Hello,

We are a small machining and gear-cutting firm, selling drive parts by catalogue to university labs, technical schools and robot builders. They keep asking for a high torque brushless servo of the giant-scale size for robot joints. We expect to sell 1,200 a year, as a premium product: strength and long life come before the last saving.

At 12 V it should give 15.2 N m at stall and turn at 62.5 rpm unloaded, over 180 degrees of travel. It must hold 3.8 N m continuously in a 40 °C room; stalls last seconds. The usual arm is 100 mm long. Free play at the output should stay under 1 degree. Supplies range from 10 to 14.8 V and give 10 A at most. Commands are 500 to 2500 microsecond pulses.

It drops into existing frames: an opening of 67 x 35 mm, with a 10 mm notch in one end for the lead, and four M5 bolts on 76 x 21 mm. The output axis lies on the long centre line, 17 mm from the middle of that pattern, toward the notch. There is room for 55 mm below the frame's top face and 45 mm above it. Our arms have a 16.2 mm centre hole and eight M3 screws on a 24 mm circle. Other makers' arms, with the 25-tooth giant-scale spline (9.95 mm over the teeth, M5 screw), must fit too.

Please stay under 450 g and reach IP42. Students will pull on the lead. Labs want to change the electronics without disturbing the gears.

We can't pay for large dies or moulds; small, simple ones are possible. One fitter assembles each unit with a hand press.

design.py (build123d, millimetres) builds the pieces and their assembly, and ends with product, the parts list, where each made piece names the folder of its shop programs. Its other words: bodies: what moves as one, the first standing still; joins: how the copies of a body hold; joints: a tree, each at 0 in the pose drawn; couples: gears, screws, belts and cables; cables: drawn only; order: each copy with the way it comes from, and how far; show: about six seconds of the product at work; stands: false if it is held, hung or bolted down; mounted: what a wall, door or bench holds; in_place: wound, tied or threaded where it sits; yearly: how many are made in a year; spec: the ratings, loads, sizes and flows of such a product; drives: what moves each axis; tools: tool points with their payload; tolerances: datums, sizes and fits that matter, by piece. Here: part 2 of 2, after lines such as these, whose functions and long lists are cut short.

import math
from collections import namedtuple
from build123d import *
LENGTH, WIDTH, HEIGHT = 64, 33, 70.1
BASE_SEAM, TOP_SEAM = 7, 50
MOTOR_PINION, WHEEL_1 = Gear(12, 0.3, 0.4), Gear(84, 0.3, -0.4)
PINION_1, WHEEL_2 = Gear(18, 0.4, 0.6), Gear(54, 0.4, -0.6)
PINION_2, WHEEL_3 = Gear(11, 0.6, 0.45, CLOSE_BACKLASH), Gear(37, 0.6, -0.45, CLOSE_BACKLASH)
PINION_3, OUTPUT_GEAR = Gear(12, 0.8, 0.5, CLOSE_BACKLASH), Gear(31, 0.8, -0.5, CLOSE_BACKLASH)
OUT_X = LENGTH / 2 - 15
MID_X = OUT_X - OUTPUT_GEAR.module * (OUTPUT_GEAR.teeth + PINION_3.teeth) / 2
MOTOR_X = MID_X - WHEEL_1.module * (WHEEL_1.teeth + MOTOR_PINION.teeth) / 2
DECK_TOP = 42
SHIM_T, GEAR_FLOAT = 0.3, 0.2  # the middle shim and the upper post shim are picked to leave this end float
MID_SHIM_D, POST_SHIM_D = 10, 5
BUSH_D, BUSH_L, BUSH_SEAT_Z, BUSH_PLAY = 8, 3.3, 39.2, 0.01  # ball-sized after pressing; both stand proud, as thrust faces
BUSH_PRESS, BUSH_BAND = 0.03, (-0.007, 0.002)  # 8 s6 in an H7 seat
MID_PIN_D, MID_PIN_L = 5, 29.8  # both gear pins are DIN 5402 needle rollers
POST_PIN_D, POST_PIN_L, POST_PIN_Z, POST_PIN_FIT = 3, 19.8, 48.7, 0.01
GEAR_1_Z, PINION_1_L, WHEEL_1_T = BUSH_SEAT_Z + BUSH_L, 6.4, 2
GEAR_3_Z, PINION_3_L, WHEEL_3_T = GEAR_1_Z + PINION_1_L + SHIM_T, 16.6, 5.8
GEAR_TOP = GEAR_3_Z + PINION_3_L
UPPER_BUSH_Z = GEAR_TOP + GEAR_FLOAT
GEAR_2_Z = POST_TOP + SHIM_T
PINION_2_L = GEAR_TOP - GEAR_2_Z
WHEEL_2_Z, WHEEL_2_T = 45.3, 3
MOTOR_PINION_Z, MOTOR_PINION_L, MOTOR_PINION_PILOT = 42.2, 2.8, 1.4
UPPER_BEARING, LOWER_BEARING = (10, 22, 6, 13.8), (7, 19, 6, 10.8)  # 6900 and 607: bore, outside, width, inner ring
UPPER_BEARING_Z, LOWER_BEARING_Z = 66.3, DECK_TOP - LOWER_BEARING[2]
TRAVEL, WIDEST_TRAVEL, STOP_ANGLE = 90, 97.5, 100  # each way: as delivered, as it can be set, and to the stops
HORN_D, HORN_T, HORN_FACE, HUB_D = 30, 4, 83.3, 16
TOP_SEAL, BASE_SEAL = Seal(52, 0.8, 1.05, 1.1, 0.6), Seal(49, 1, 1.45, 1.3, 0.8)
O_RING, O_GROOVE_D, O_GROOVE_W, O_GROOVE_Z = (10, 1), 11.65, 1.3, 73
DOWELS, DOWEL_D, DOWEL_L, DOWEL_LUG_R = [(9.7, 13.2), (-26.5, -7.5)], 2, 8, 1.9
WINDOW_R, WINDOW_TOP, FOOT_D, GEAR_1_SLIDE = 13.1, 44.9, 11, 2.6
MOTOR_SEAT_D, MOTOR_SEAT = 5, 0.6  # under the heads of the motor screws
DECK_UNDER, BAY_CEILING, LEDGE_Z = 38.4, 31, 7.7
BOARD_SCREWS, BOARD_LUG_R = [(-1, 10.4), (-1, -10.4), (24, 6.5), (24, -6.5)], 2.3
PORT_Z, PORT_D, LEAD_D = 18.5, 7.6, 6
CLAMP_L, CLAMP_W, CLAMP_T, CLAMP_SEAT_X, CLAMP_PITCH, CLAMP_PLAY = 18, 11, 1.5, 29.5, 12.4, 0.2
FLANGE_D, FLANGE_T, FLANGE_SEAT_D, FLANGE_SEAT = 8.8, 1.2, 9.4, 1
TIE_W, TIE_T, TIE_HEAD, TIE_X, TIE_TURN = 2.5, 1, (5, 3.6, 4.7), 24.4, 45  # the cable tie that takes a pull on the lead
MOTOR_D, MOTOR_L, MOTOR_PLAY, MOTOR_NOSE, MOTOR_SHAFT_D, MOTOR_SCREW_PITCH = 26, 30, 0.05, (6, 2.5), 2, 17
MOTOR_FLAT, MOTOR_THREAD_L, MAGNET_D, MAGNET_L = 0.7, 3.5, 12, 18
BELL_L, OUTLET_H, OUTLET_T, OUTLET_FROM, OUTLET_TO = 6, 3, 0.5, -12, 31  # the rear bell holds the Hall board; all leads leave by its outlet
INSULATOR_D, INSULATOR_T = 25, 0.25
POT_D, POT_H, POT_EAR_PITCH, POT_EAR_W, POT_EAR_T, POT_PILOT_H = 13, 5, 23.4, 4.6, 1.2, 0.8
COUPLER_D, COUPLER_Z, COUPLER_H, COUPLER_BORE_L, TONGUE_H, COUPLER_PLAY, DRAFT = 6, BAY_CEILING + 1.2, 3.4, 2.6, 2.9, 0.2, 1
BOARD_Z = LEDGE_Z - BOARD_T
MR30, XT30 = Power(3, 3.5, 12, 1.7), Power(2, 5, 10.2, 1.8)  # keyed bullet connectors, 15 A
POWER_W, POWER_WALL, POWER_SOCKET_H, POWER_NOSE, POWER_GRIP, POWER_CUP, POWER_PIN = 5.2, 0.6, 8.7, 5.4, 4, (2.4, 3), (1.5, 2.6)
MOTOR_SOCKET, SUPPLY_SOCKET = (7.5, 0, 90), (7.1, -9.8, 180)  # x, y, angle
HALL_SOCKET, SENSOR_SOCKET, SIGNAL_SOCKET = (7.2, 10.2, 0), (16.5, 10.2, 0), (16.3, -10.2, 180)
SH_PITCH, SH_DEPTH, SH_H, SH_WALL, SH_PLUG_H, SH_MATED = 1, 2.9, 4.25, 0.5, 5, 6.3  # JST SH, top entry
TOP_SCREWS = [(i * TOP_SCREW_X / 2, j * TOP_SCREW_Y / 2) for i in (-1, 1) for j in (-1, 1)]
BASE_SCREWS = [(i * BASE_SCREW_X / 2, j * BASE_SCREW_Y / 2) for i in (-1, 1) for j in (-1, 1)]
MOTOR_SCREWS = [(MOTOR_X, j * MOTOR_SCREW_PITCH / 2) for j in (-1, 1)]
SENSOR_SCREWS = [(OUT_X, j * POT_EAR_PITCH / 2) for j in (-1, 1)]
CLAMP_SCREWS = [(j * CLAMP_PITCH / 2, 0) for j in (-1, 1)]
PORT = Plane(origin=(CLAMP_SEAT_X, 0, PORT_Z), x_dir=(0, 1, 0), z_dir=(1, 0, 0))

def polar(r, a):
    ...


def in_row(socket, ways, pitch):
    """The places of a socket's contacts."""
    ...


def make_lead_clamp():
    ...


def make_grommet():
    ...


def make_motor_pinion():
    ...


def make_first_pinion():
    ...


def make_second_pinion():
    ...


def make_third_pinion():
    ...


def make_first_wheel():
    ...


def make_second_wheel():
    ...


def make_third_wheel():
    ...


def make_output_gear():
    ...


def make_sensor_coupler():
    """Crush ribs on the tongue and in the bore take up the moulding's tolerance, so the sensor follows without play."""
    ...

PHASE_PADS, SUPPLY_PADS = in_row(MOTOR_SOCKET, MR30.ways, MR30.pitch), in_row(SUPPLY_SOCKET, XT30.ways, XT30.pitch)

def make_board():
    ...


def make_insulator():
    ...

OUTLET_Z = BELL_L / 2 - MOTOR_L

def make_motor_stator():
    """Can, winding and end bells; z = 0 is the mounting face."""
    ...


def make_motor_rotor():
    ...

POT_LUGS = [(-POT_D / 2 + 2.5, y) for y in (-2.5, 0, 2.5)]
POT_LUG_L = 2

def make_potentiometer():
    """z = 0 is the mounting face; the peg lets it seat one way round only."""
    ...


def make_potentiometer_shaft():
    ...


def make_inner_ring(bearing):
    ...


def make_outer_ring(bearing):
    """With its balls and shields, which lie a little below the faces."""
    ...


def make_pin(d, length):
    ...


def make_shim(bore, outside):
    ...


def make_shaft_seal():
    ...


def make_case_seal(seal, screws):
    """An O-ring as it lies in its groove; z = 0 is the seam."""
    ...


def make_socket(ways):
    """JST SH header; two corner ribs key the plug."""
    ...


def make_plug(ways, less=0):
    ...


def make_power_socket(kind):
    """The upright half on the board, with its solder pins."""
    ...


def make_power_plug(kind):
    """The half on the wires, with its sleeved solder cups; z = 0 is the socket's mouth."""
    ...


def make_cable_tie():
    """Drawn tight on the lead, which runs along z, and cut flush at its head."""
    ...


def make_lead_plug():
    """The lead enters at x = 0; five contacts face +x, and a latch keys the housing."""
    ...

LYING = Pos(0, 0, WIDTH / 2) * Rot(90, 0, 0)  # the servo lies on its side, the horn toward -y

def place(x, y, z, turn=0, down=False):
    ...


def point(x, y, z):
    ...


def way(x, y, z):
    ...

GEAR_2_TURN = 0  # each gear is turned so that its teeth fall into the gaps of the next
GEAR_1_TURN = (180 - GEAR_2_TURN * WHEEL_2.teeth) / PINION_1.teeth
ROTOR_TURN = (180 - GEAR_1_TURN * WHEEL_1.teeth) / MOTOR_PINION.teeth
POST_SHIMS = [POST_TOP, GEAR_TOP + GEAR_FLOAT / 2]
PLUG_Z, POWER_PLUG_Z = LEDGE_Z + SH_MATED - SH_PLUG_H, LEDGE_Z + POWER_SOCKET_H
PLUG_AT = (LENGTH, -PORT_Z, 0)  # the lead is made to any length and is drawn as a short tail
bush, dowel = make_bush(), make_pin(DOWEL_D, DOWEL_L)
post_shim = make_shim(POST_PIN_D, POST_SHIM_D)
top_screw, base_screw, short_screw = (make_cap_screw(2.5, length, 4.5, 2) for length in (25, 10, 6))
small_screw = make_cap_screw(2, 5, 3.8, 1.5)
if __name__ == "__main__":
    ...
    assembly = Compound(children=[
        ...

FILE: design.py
        *[place(x, y, TOP_SEAM - DOWEL_L / 2) * dowel for x, y in DOWELS],  # Dowel
        place(0, 0, TOP_SEAM) * make_case_seal(TOP_SEAL, TOP_SCREWS),  # Top seal-1
        place(0, 0, BASE_SEAM) * make_case_seal(BASE_SEAL, BASE_SCREWS),  # Bottom seal-1
        place(OUT_X, 0, O_GROOVE_Z + O_GROOVE_W / 2) * make_shaft_seal(),  # Shaft seal-1
        place(OUT_X, 0, 0) * make_output_gear(),  # Output gear-1
        place(OUT_X, 0, UPPER_BEARING_Z) * make_inner_ring(UPPER_BEARING),  # Upper bearing inner ring-1
        place(OUT_X, 0, UPPER_BEARING_Z) * make_outer_ring(UPPER_BEARING),  # Upper bearing outer ring-1
        place(OUT_X, 0, LOWER_BEARING_Z) * make_inner_ring(LOWER_BEARING),  # Lower bearing inner ring-1
        place(OUT_X, 0, LOWER_BEARING_Z) * make_outer_ring(LOWER_BEARING),  # Lower bearing outer ring-1
        place(MID_X, 0, GEAR_TOP, down=True) * make_third_pinion(),  # Third pinion-1
        place(MID_X, 0, GEAR_TOP - WHEEL_3_T) * make_third_wheel(),  # Third wheel-1
        place(MOTOR_X, 0, GEAR_2_Z, GEAR_2_TURN) * make_second_pinion(),  # Second pinion-1
        place(MOTOR_X, 0, WHEEL_2_Z, GEAR_2_TURN) * make_second_wheel(),  # Second wheel-1
        place(MID_X, 0, GEAR_1_Z, GEAR_1_TURN) * make_first_pinion(),  # First pinion-1
        place(MID_X, 0, GEAR_1_Z, GEAR_1_TURN) * make_first_wheel(),  # First wheel-1
        place(MID_X, 0, BUSH_SEAT_Z) * make_pin(MID_PIN_D, MID_PIN_L),  # Middle pin-1
        place(MOTOR_X, 0, POST_PIN_Z) * make_pin(POST_PIN_D, POST_PIN_L),  # Post pin-1
        *[place(MID_X, 0, z) * bush for z in (BUSH_SEAT_Z, UPPER_BUSH_Z)],  # Bush
        place(MID_X, 0, GEAR_3_Z - SHIM_T) * make_shim(MID_PIN_D, MID_SHIM_D),  # Middle shim-1
        *[place(MOTOR_X, 0, z) * post_shim for z in POST_SHIMS],  # Post shim
        place(MOTOR_X, 0, DECK_UNDER) * make_motor_stator(),  # Motor stator-1
        place(MOTOR_X, 0, DECK_UNDER, ROTOR_TURN) * make_motor_rotor(),  # Motor rotor-1
        place(MOTOR_X, 0, MOTOR_PINION_Z, ROTOR_TURN) * make_motor_pinion(),  # Motor pinion-1
        *[place(x, y, DECK_TOP - MOTOR_SEAT) * short_screw for x, y in MOTOR_SCREWS],  # Motor screw
        place(MOTOR_X, 0, DECK_UNDER - MOTOR_L - INSULATOR_T) * make_insulator(),  # Insulator-1
        place(OUT_X, 0, COUPLER_Z) * make_sensor_coupler(),  # Sensor coupler-1
        place(OUT_X, 0, BAY_CEILING) * make_potentiometer(),  # Potentiometer-1
        place(OUT_X, 0, BAY_CEILING) * make_potentiometer_shaft(),  # Potentiometer shaft-1
        *[place(x, y, BAY_CEILING - POT_EAR_T, down=True) * short_screw for x, y in SENSOR_SCREWS],  # Sensor screw
        place(0, 0, BOARD_Z) * make_board(),  # Board-1
        *[place(x, y, BOARD_Z, down=True) * small_screw for x, y in BOARD_SCREWS],  # Board screw
        place(*HALL_SOCKET[:2], LEDGE_Z, HALL_SOCKET[2]) * make_socket(6),  # Hall socket-1
        place(*HALL_SOCKET[:2], PLUG_Z, HALL_SOCKET[2]) * make_plug(6),  # Hall plug-1
        place(*SENSOR_SOCKET[:2], LEDGE_Z, SENSOR_SOCKET[2]) * make_socket(4),  # Sensor socket-1
        place(*SENSOR_SOCKET[:2], PLUG_Z, SENSOR_SOCKET[2]) * make_plug(4),  # Sensor plug-1
        place(*SIGNAL_SOCKET[:2], LEDGE_Z, SIGNAL_SOCKET[2]) * make_socket(3),  # Signal socket-1
        place(*SIGNAL_SOCKET[:2], PLUG_Z, SIGNAL_SOCKET[2]) * make_plug(3),  # Signal plug-1
        place(*MOTOR_SOCKET[:2], LEDGE_Z, MOTOR_SOCKET[2]) * make_power_socket(MR30),  # Motor socket-1
        place(*MOTOR_SOCKET[:2], POWER_PLUG_Z, MOTOR_SOCKET[2]) * make_power_plug(MR30),  # Motor plug-1
        place(*SUPPLY_SOCKET[:2], LEDGE_Z, SUPPLY_SOCKET[2]) * make_power_socket(XT30),  # Supply socket-1
        place(*SUPPLY_SOCKET[:2], POWER_PLUG_Z, SUPPLY_SOCKET[2]) * make_power_plug(XT30),  # Supply plug-1
        LYING * PORT.location * Pos(0, 0, TIE_X - CLAMP_SEAT_X) * Rot(Z=TIE_TURN) * make_cable_tie(),  # Cable tie-1
        LYING * PORT.location * Pos(0, 0, -FLANGE_SEAT) * make_grommet(),  # Grommet-1
        LYING * PORT.location * make_lead_clamp(),  # Lead clamp-1
        *[LYING * PORT.location * Pos(x, y, CLAMP_T) * small_screw for x, y in CLAMP_SCREWS],  # Clamp screw
        Pos(*PLUG_AT) * make_lead_plug(),  # Lead plug-1
    ])


# ---------------------------------------------------------------- Product

ABOVE, BELOW, BESIDE = way(0, 0, 1), way(0, 0, -1), way(1, 0, 0)
ALUMINIUM, GEAR_STEEL, ANODISED = "aluminium 7075-T6", "case-hardening steel 16MnCr5", "black anodised"
MOTOR = "brushless inner-rotor motor 26 x 30, 12 V, 11400 rpm, 0.56 ohm, 0.12 N m at 12.7 A, flatted shaft, with Hall sensors and 10k NTC"
POTENTIOMETER = "servo potentiometer 13 mm, 5k linear, conductive plastic, 220 degrees"
SOCKETS = ("Hall", "Sensor", "Signal", "Motor", "Supply")
LEVER = 100
RATIOS = [OUTPUT_GEAR.teeth / PINION_3.teeth, WHEEL_3.teeth / PINION_2.teeth, WHEEL_2.teeth / PINION_1.teeth, WHEEL_1.teeth / MOTOR_PINION.teeth]


def made(folder, material, finish, **more):
    return {"folder": folder, "material": material, "finish": finish, **more}


def bought(name, finish, material, grams, **more):
    return {"bought": name, "finish": finish, "material": material, "grams": grams, **more}


def dowel_pin(d, length):
    return {"bought": f"hardened dowel pin {d} m6 x {length}, steel, ISO 8734", "finish": "steel", "material": "bearing steel 100Cr6"}


def needle(d, length):
    return {"bought": f"needle roller {d} x {length}, hardened and ground, DIN 5402", "finish": "steel", "material": "bearing steel 100Cr6"}


def case_seal(seal):
    return bought(f"case seal, NBR O-ring {seal.bore} x {seal.cord}", "black rubber", "rubber NBR", 0.2)


def thread(d, pitch, start, end):
    return {"male": False, "d": d, "pitch": pitch, "from": list(start), "to": list(end)}


def copies(name, count):
    return [f"{name}-{k + 1}" for k in range(count)]


def hinge(name, body, x, z, **more):
    return {"name": name, "type": "hinge", "on": "case", "moves": body, "at": point(x, 0, z), "axis": ABOVE, **more}


def put(names, direction=None, travel=None):
    step = {"put": [names] if isinstance(names, str) else names}
    return {**step, "from": direction, "travel": travel} if direction else step


def wire(d, colour, *corners):
    """A wire along straight runs, bent at each corner to a radius of three diameters."""
    corners = [Vector(*corner) for corner in corners]
    runs = [(b - a).normalized() for a, b in zip(corners, corners[1:])]
    stations = [(corners[0], runs[0])]
    for corner, before, after in zip(corners[1:], runs, runs[1:]):
        reach = 3 * d * math.tan(math.radians(before.get_angle(after)) / 2)
        stations += [(corner - before * reach, before), (corner + after * reach, after)]
    stations.append((corners[-1], runs[-1]))
    return {"d": d, "finish": f"{colour} rubber", "through": [["case", point(*at), way(*heading)] for at, heading in stations]}


def into(contact, top, z):
    """The last two corners of a wire that comes down from height z into a plug."""
    return (*contact, z), (*contact, top)


def by_motor(angle, out, z=DECK_UNDER + OUTLET_Z):
    """A place that lies out from the face of the motor's outlet."""
    x, y = polar(MOTOR_D / 2 + OUTLET_T + out, math.radians(angle))
    return MOTOR_X + x, y, z


SLEEVE_END, BOARD_DROP = TIE_X - 1.7, 20
SH_TOP, POWER_TOP = LEDGE_Z + SH_MATED, POWER_PLUG_Z + POWER_GRIP + POWER_CUP[1]
LUG_END = BAY_CEILING - POT_H - POT_LUG_L
# Supply: 12 V (10 to 14.8 V), 0.65 A unloaded, 8.5 A stalled, from the host through the lead's two 20 AWG cores to the XT30, J1.
#   The host's fuse and switch are the stop circuit.
# Rail 3.3 V, 25 mA, from the regulator U2: controller U1, current amplifier U6, Hall sensors, thermistors and potentiometer.
# Motor: three half bridges Q1 to Q6 (30 V, 35 A), drivers U3 to U5, three 20 AWG phase wires to the MR30, J2.
#   At stall the bridge chops at 67 %: 12.7 A in the winding for 8.5 A from the supply. The rated torque takes 3 A and loses 5 W.
#   Two polymer capacitors and three ceramics carry the ripple: 1.1 A at the rated torque, 6 A at stall.
#   U6 gives 0.15 V per A, read in the middle of each pulse; a comparator in U1 shuts the bridge at 18 A.
#   Thermistors in the winding and by the bridge cut the current back, so stall lasts seconds; the firmware is left out
# Hall sensors and winding thermistor: six wires to J4. Potentiometer: three wires to J5, whose empty fourth way tells it from J3.
# Pulse, TTL serial and signal ground: three cores to J3. There is no brake, and no cable crosses the joint.
# Every wire ends in a keyed plug and has a loop, so the board is plugged and unplugged while it hangs out of the case.
# A pull on the lead draws the cable tie against the wall of the bay, and does not reach the plugs.
CABLES = [
    {"d": LEAD_D, "finish": "black fabric", "through": [
        ["case", point(SLEEVE_END, 0, PORT_Z), BESIDE], ["case", point(LENGTH / 2 + 2, 0, PORT_Z), BESIDE],
        ["case", [*PLUG_AT[:2], LEAD_D / 2], BESIDE]]},
    *[wire(1.4, colour, (SLEEVE_END, y, PORT_Z - 1.4), (x, y, PORT_Z - 1.4), (x, side, 19.6), (x, side, 27.8), *into(pad, POWER_TOP, 27.8))
      for colour, pad, y, x, side in zip(("black", "red"), SUPPLY_PADS, (-0.5, 1), (18.3, 12.8), (-7.9, -6.9))],
    *[wire(0.8, colour, (SLEEVE_END, 0, z), (20.2, 0, z), (20.2, 6.5, z), (x - 2.4, 6.5, z), (x - 0.6, -5.2, z), (x - 0.6, -5.2, z + 4.9),
           *into((x, y), SH_TOP, z + 4.9))
      for colour, (x, y), z in zip(("brown", "orange", "yellow"), in_row(SIGNAL_SOCKET, 3, SH_PITCH), (18.5, 19.35, 20.2))],
    *[wire(1.4, colour, by_motor(7 * k, 0), by_motor(7 * k, 7.6), (-0.85, y - 1.3, 23.4), (-0.85, y - 1.3, 29.2), *into((x, y), POWER_TOP, 29.2))
      for colour, (x, y), k in zip(("yellow", "green", "blue"), PHASE_PADS, (-1, 0, 1))],
    *[wire(0.6, colour, by_motor(28.5 - 2.7 * k, 0), by_motor(28.5 - 2.7 * k, 1.9), by_motor(28.5 - 2.7 * k, 1.9, 23 + k), *into(contact, SH_TOP, 23 + k))
      for k, (colour, contact) in enumerate(zip(("red", "black", "yellow", "green", "blue", "white"), in_row(HALL_SOCKET, 6, SH_PITCH)))],
    *[wire(0.6, colour, (OUT_X + x, y, LUG_END), (OUT_X + x, y, 22), (turn, y, 22), (turn, 12.6, 22), (turn, 12.6, 25.7), *into(contact, SH_TOP, 25.7))
      for colour, (x, y), contact, turn in zip(("black", "white", "red"), POT_LUGS, in_row(SENSOR_SOCKET, 4, SH_PITCH)[2::-1], (20.8, 19.5, 18.2))],
]

product = {
    "name": "Giant-scale brushless servo, 155 kg cm, 12 V",
    "yearly": 1200,
    "pieces": {
        "Main body": made("main_body", ALUMINIUM, ANODISED),
        "Top cover": made("top_cover", ALUMINIUM, ANODISED),
        "Bottom cover": made("bottom_cover", ALUMINIUM, ANODISED),
        "Horn": made("horn", ALUMINIUM, ANODISED),
        "Output gear": made("output_gear", GEAR_STEEL, "steel"),
        "Third wheel": made("third_wheel", GEAR_STEEL, "steel"),
        "Third pinion": made("third_pinion", GEAR_STEEL, "steel"),
        "Second wheel": made("second_wheel", GEAR_STEEL, "steel"),
        "Second pinion": made("second_pinion", GEAR_STEEL, "steel"),
        "First wheel": made("first_wheel", GEAR_STEEL, "steel"),
        "First pinion": made("first_pinion", GEAR_STEEL, "steel"),
        "Motor pinion": made("motor_pinion", GEAR_STEEL, "steel"),
        "Bush": made("bush", "brass C360", "brass"),
        "Sensor coupler": made("sensor_coupler", "acetal (POM)", "white plastic"),
        "Grommet": made("grommet", "rubber NBR", "black rubber"),
        "Lead clamp": made("lead_clamp", "aluminium 5052-H32", ANODISED),
        "Insulator": made("insulator", "PET", "white plastic"),
        "Board": made("board", "FR4", "green"),
        "Motor stator": bought(MOTOR, "steel", "steel", 54, threads=[
            thread(2.5, 0.45, (0, y, 0), (0, y, -MOTOR_THREAD_L)) for _, y in MOTOR_SCREWS]),
        "Motor rotor": bought(MOTOR, "dark grey steel", "steel", 16),
        "Potentiometer": bought(POTENTIOMETER, "blue plastic", "PBT-GF30", 1.8),
        "Potentiometer shaft": bought(POTENTIOMETER, "brass", "brass", 0.6),
        "Upper bearing inner ring": {"bought": "BEARING 6900", "grams": 2.9},
        "Upper bearing outer ring": {"bought": "BEARING 6900", "grams": 6.4},
        "Lower bearing inner ring": {"bought": "BEARING 607", "grams": 2.2},
        "Lower bearing outer ring": {"bought": "BEARING 607", "grams": 5.4},
        "Middle pin": needle(MID_PIN_D, MID_PIN_L),
        "Post pin": needle(POST_PIN_D, POST_PIN_L),
        "Dowel": dowel_pin(DOWEL_D, DOWEL_L),
        "Middle shim": bought("shim ring 5 x 10 x 0.3, steel, DIN 988", "steel", "spring steel", 0.14),
        "Post shim": bought("shim washer 3 x 5 x 0.3, steel", "steel", "spring steel", 0.03),
        "Shaft seal": {"bought": "ORING 10x1", "material": "rubber NBR"},
        "Top seal": case_seal(TOP_SEAL),
        "Bottom seal": case_seal(BASE_SEAL),
        "Horn screw": {"bought": "ISO4762 M5x10", "finish": "blackened steel"},
        "Top screw": {"bought": "ISO4762 M2.5x25", "finish": "blackened steel"},
        "Bottom screw": {"bought": "ISO4762 M2.5x10", "finish": "blackened steel"},
        "Motor screw": {"bought": "ISO4762 M2.5x6", "finish": "blackened steel"},
        "Sensor screw": {"bought": "ISO4762 M2.5x6", "finish": "blackened steel"},
        "Board screw": {"bought": "ISO4762 M2x5", "finish": "stainless steel"},
        "Clamp screw": {"bought": "ISO4762 M2x5", "finish": "stainless steel"},
        "Hall socket": bought("JST SH header BM06B-SRSS-TB, 6 ways, 1 A", "ivory plastic", "PA6", 0.1),
        "Hall plug": bought("JST SH plug SHR-06V-S, 6 ways, 1 A", "white plastic", "PBT-GF30", 0.1),
        "Sensor socket": bought("JST SH header BM04B-SRSS-TB, 4 ways, 1 A", "ivory plastic", "PA6", 0.1),
        "Sensor plug": bought("JST SH plug SHR-04V-S, 4 ways, 1 A", "white plastic", "PBT-GF30", 0.1),
        "Signal socket": bought("JST SH header BM03B-SRSS-TB, 3 ways, 1 A", "ivory plastic", "PA6", 0.1),
        "Signal plug": bought("JST SH plug SHR-03V-S, 3 ways, 1 A", "white plastic", "PBT-GF30", 0.1),
        "Motor socket": bought("Amass MR30PB-M board socket, 3 ways, keyed, 15 A", "yellow plastic", "PA6", 1.2),
        "Motor plug": bought("Amass MR30-FB plug, 3 ways, keyed, 15 A", "yellow plastic", "PA6", 1.3),
        "Supply socket": bought("Amass XT30UPB-M board socket, 2 ways, keyed, 15 A", "yellow plastic", "PA6", 0.8),
        "Supply plug": bought("Amass XT30U-F plug, 2 ways, keyed, 15 A", "yellow plastic", "PA6", 0.9),
        "Cable tie": bought("cable tie 2.5 x 100, nylon, 80 N", "natural white nylon", "pa66", 0.3, flexible=True),
        "Lead plug": bought("Micro-Fit 3.0 plug, 5 ways, keyed, 8.5 A", "black plastic", "PA6", 1.2),
    },
    "tolerances": {"Bush": {"features": [{"at": [(BUSH_D + BUSH_PRESS) / 2, 0, BUSH_L / 2], "size": list(BUSH_BAND)}]}},
    "bodies": {
        "case": ["Main body-1"],
        "output": ["Output gear-1", "Horn-1", "Horn screw-1", "Upper bearing inner ring-1",
                   "Lower bearing inner ring-1", "Sensor coupler-1", "Potentiometer shaft-1"],
        "third gear": ["Third pinion-1", "Third wheel-1"],
        "second gear": ["Second pinion-1", "Second wheel-1"],
        "first gear": ["First pinion-1", "First wheel-1"],
        "rotor": ["Motor rotor-1", "Motor pinion-1"],
    },
    "joins": [
        *[[f"{n} pinion-1", f"{n} wheel-1", "press"] for n in ("First", "Second", "Third")],
        ["Motor rotor-1", "Motor pinion-1", "glue"],  # retaining compound; the flat carries the torque
        ["Sensor coupler-1", "Output gear-1", "press"],
        ["Potentiometer shaft-1", "Sensor coupler-1", "press"],
        ["Post pin-1", "Main body-1", "press"],
        *[[pin, "Main body-1", "press"] for pin in copies("Dowel", 2)],  # m6 in H7, drawn at one size
        ["Bush-1", "Main body-1", "press"],
        ["Bush-2", "Top cover-1", "press"],
        ["Lower bearing outer ring-1", "Main body-1", "press"],
        ["Upper bearing outer ring-1", "Top cover-1", "press"],
        # The inner rings are a push fit on h5 journals, so that the cover and the shaft come off by hand
        *[["Output gear-1", f"{n} bearing inner ring-1", "press"] for n in ("Lower", "Upper")],
        # Every screw is set with medium threadlocker; only that of the one that turns is listed
        ["Horn screw-1", "Output gear-1", "glue"],
        ["Insulator-1", "Motor stator-1", "glue"],
        *[[f"{n} socket-1", "Board-1", "solder"] for n in SOCKETS],
        # The plugs are held by their friction locks, and pull out by hand
        *[[f"{n} plug-1", f"{n} socket-1", "press"] for n in SOCKETS],
    ],
    "joints": [
        hinge("output", "output", OUT_X, HORN_FACE, range=[-WIDEST_TRAVEL, WIDEST_TRAVEL]),
        hinge("third gear", "third gear", MID_X, GEAR_3_Z + PINION_3_L / 2),
        hinge("second gear", "second gear", MOTOR_X, GEAR_2_Z + PINION_2_L / 2),
        hinge("first gear", "first gear", MID_X, GEAR_1_Z + PINION_1_L / 2),
        hinge("rotor", "rotor", MOTOR_X, DECK_UNDER),
    ],
    "couples": [
        {"follows": "third gear", "drive": "output", "ratio": -RATIOS[0], "between": ["Third pinion-1", "Output gear-1"]},
        {"follows": "second gear", "drive": "third gear", "ratio": -RATIOS[1], "between": ["Second pinion-1", "Third wheel-1"]},
        {"follows": "first gear", "drive": "second gear", "ratio": -RATIOS[2], "between": ["First pinion-1", "Second wheel-1"]},
        {"follows": "rotor", "drive": "first gear", "ratio": -RATIOS[3], "between": ["Motor pinion-1", "First wheel-1"]},
    ],
    "drives": [{"joint": "output", "by": ["Motor stator-1", "Motor rotor-1"], "rated": 3.8, "peak": 15.2, "speed": 375, "brake": False}],
    # The rated load hangs on a lever that the user bolts to the horn, and that is left out
    "tools": [{"on": "Horn-1", "at": point(OUT_X + LEVER, 0, HORN_FACE), "payload_kg": 3.8}],
    "stands": False,
    "mounted": ["Top cover-1"],  # by its ears, with the user's four M5 bolts
    "cables": CABLES,

    "order": [
        put("Main body-1"),
        put("Bush-1", ABOVE, 20),
        put(["Lower bearing outer ring-1", "Lower bearing inner ring-1"], ABOVE, 20),
        put(["Post pin-1", *copies("Dowel", 2)], ABOVE, 15),
        {"group": "motor", "steps": [put(["Motor stator-1", "Motor rotor-1"]), put("Motor pinion-1", ABOVE, 8), put("Insulator-1", BELOW, 5)]},
        put("@motor", BELOW, 45),
        put(copies("Motor screw", 2), ABOVE, 35),
        {"group": "first gear", "steps": [put("First wheel-1"), put("First pinion-1", ABOVE, 8)]},
        {"put": ["@first gear"], "path": [way(GEAR_1_SLIDE, 0, 0), way(0, 0, 30)]},
        put("Middle pin-1", ABOVE, 35),
        put("Post shim-1", ABOVE, 20),
        {"group": "second gear", "steps": [put("Second wheel-1"), put("Second pinion-1", ABOVE, 8)]},
        put("@second gear", ABOVE, 30),
        put("Middle shim-1", ABOVE, 25),
        # A tube anvil stands in the empty sensor bore and backs the lower inner ring, until the cover is down
        put("Output gear-1", ABOVE, 36),
        {"group": "third gear", "steps": [put("Third pinion-1"), put("Third wheel-1", ABOVE, 8)]},
        put("@third gear", ABOVE, 40),
        put("Post shim-2", ABOVE, 20),
        put("Top seal-1", ABOVE, 40),
        {"group": "cover", "steps": [put("Top cover-1"), put("Shaft seal-1", BELOW, 28), put("Bush-2", BELOW, 22),
                                     put(["Upper bearing outer ring-1", "Upper bearing inner ring-1"], BELOW, 25)]},
        put("@cover", ABOVE, 38),
        put(copies("Top screw", 4), ABOVE, 30),
        # Shaft and sensor are both set to mid travel, so the tongue meets its keyhole; the cover holds the shaft against the push
        {"group": "sensor", "steps": [put(["Potentiometer-1", "Potentiometer shaft-1"]), put("Sensor coupler-1", ABOVE, 6)]},
        put("@sensor", BELOW, 36),
        put(copies("Sensor screw", 2), BELOW, 32),
        put("Grommet-1", BESIDE, 20),
        put("Lead clamp-1", BESIDE, 18),
        put(copies("Clamp screw", 2), BESIDE, 20),
        {"put": ["Cable tie-1"], "in_place": "tied"},  # on the lead, pushed through to the bay's mouth and then drawn back
        {"group": "board", "steps": [put("Board-1"), put([f"{n} socket-1" for n in SOCKETS], ABOVE, 6),
                                     put([f"{n} plug-1" for n in SOCKETS], ABOVE, 8)]},
        put("@board", BELOW, BOARD_DROP),
        put(copies("Board screw", 4), BELOW, 10),
        {"group": "base", "steps": [put("Bottom cover-1"), put("Bottom seal-1", ABOVE, 5)]},
        put("@base", BELOW, 8),
        put(copies("Bottom screw", 4), BELOW, 14),
        put("Horn-1", ABOVE, 12),
        put("Horn screw-1", ABOVE, 14),
        put("Lead plug-1", [0, 0, 1], 10),  # it comes crimped on the lead, whose bare end goes in with the grommet
    ],
    "show": [
        {"move": {"output": TRAVEL}, "seconds": 1.2},
        {"move": {"output": -TRAVEL}, "seconds": 2},
        {"move": {"output": TRAVEL / 2}, "seconds": 1.5},
        {"move": {"output": 0}, "seconds": 1.3},
    ],
    "spec": {"grams": 400, "volts": 12, "watts": 102, "ip": 42,  # the power is that at stall
             "loads": [{"joint": "output", "newton_metres": 17.7}]},
}
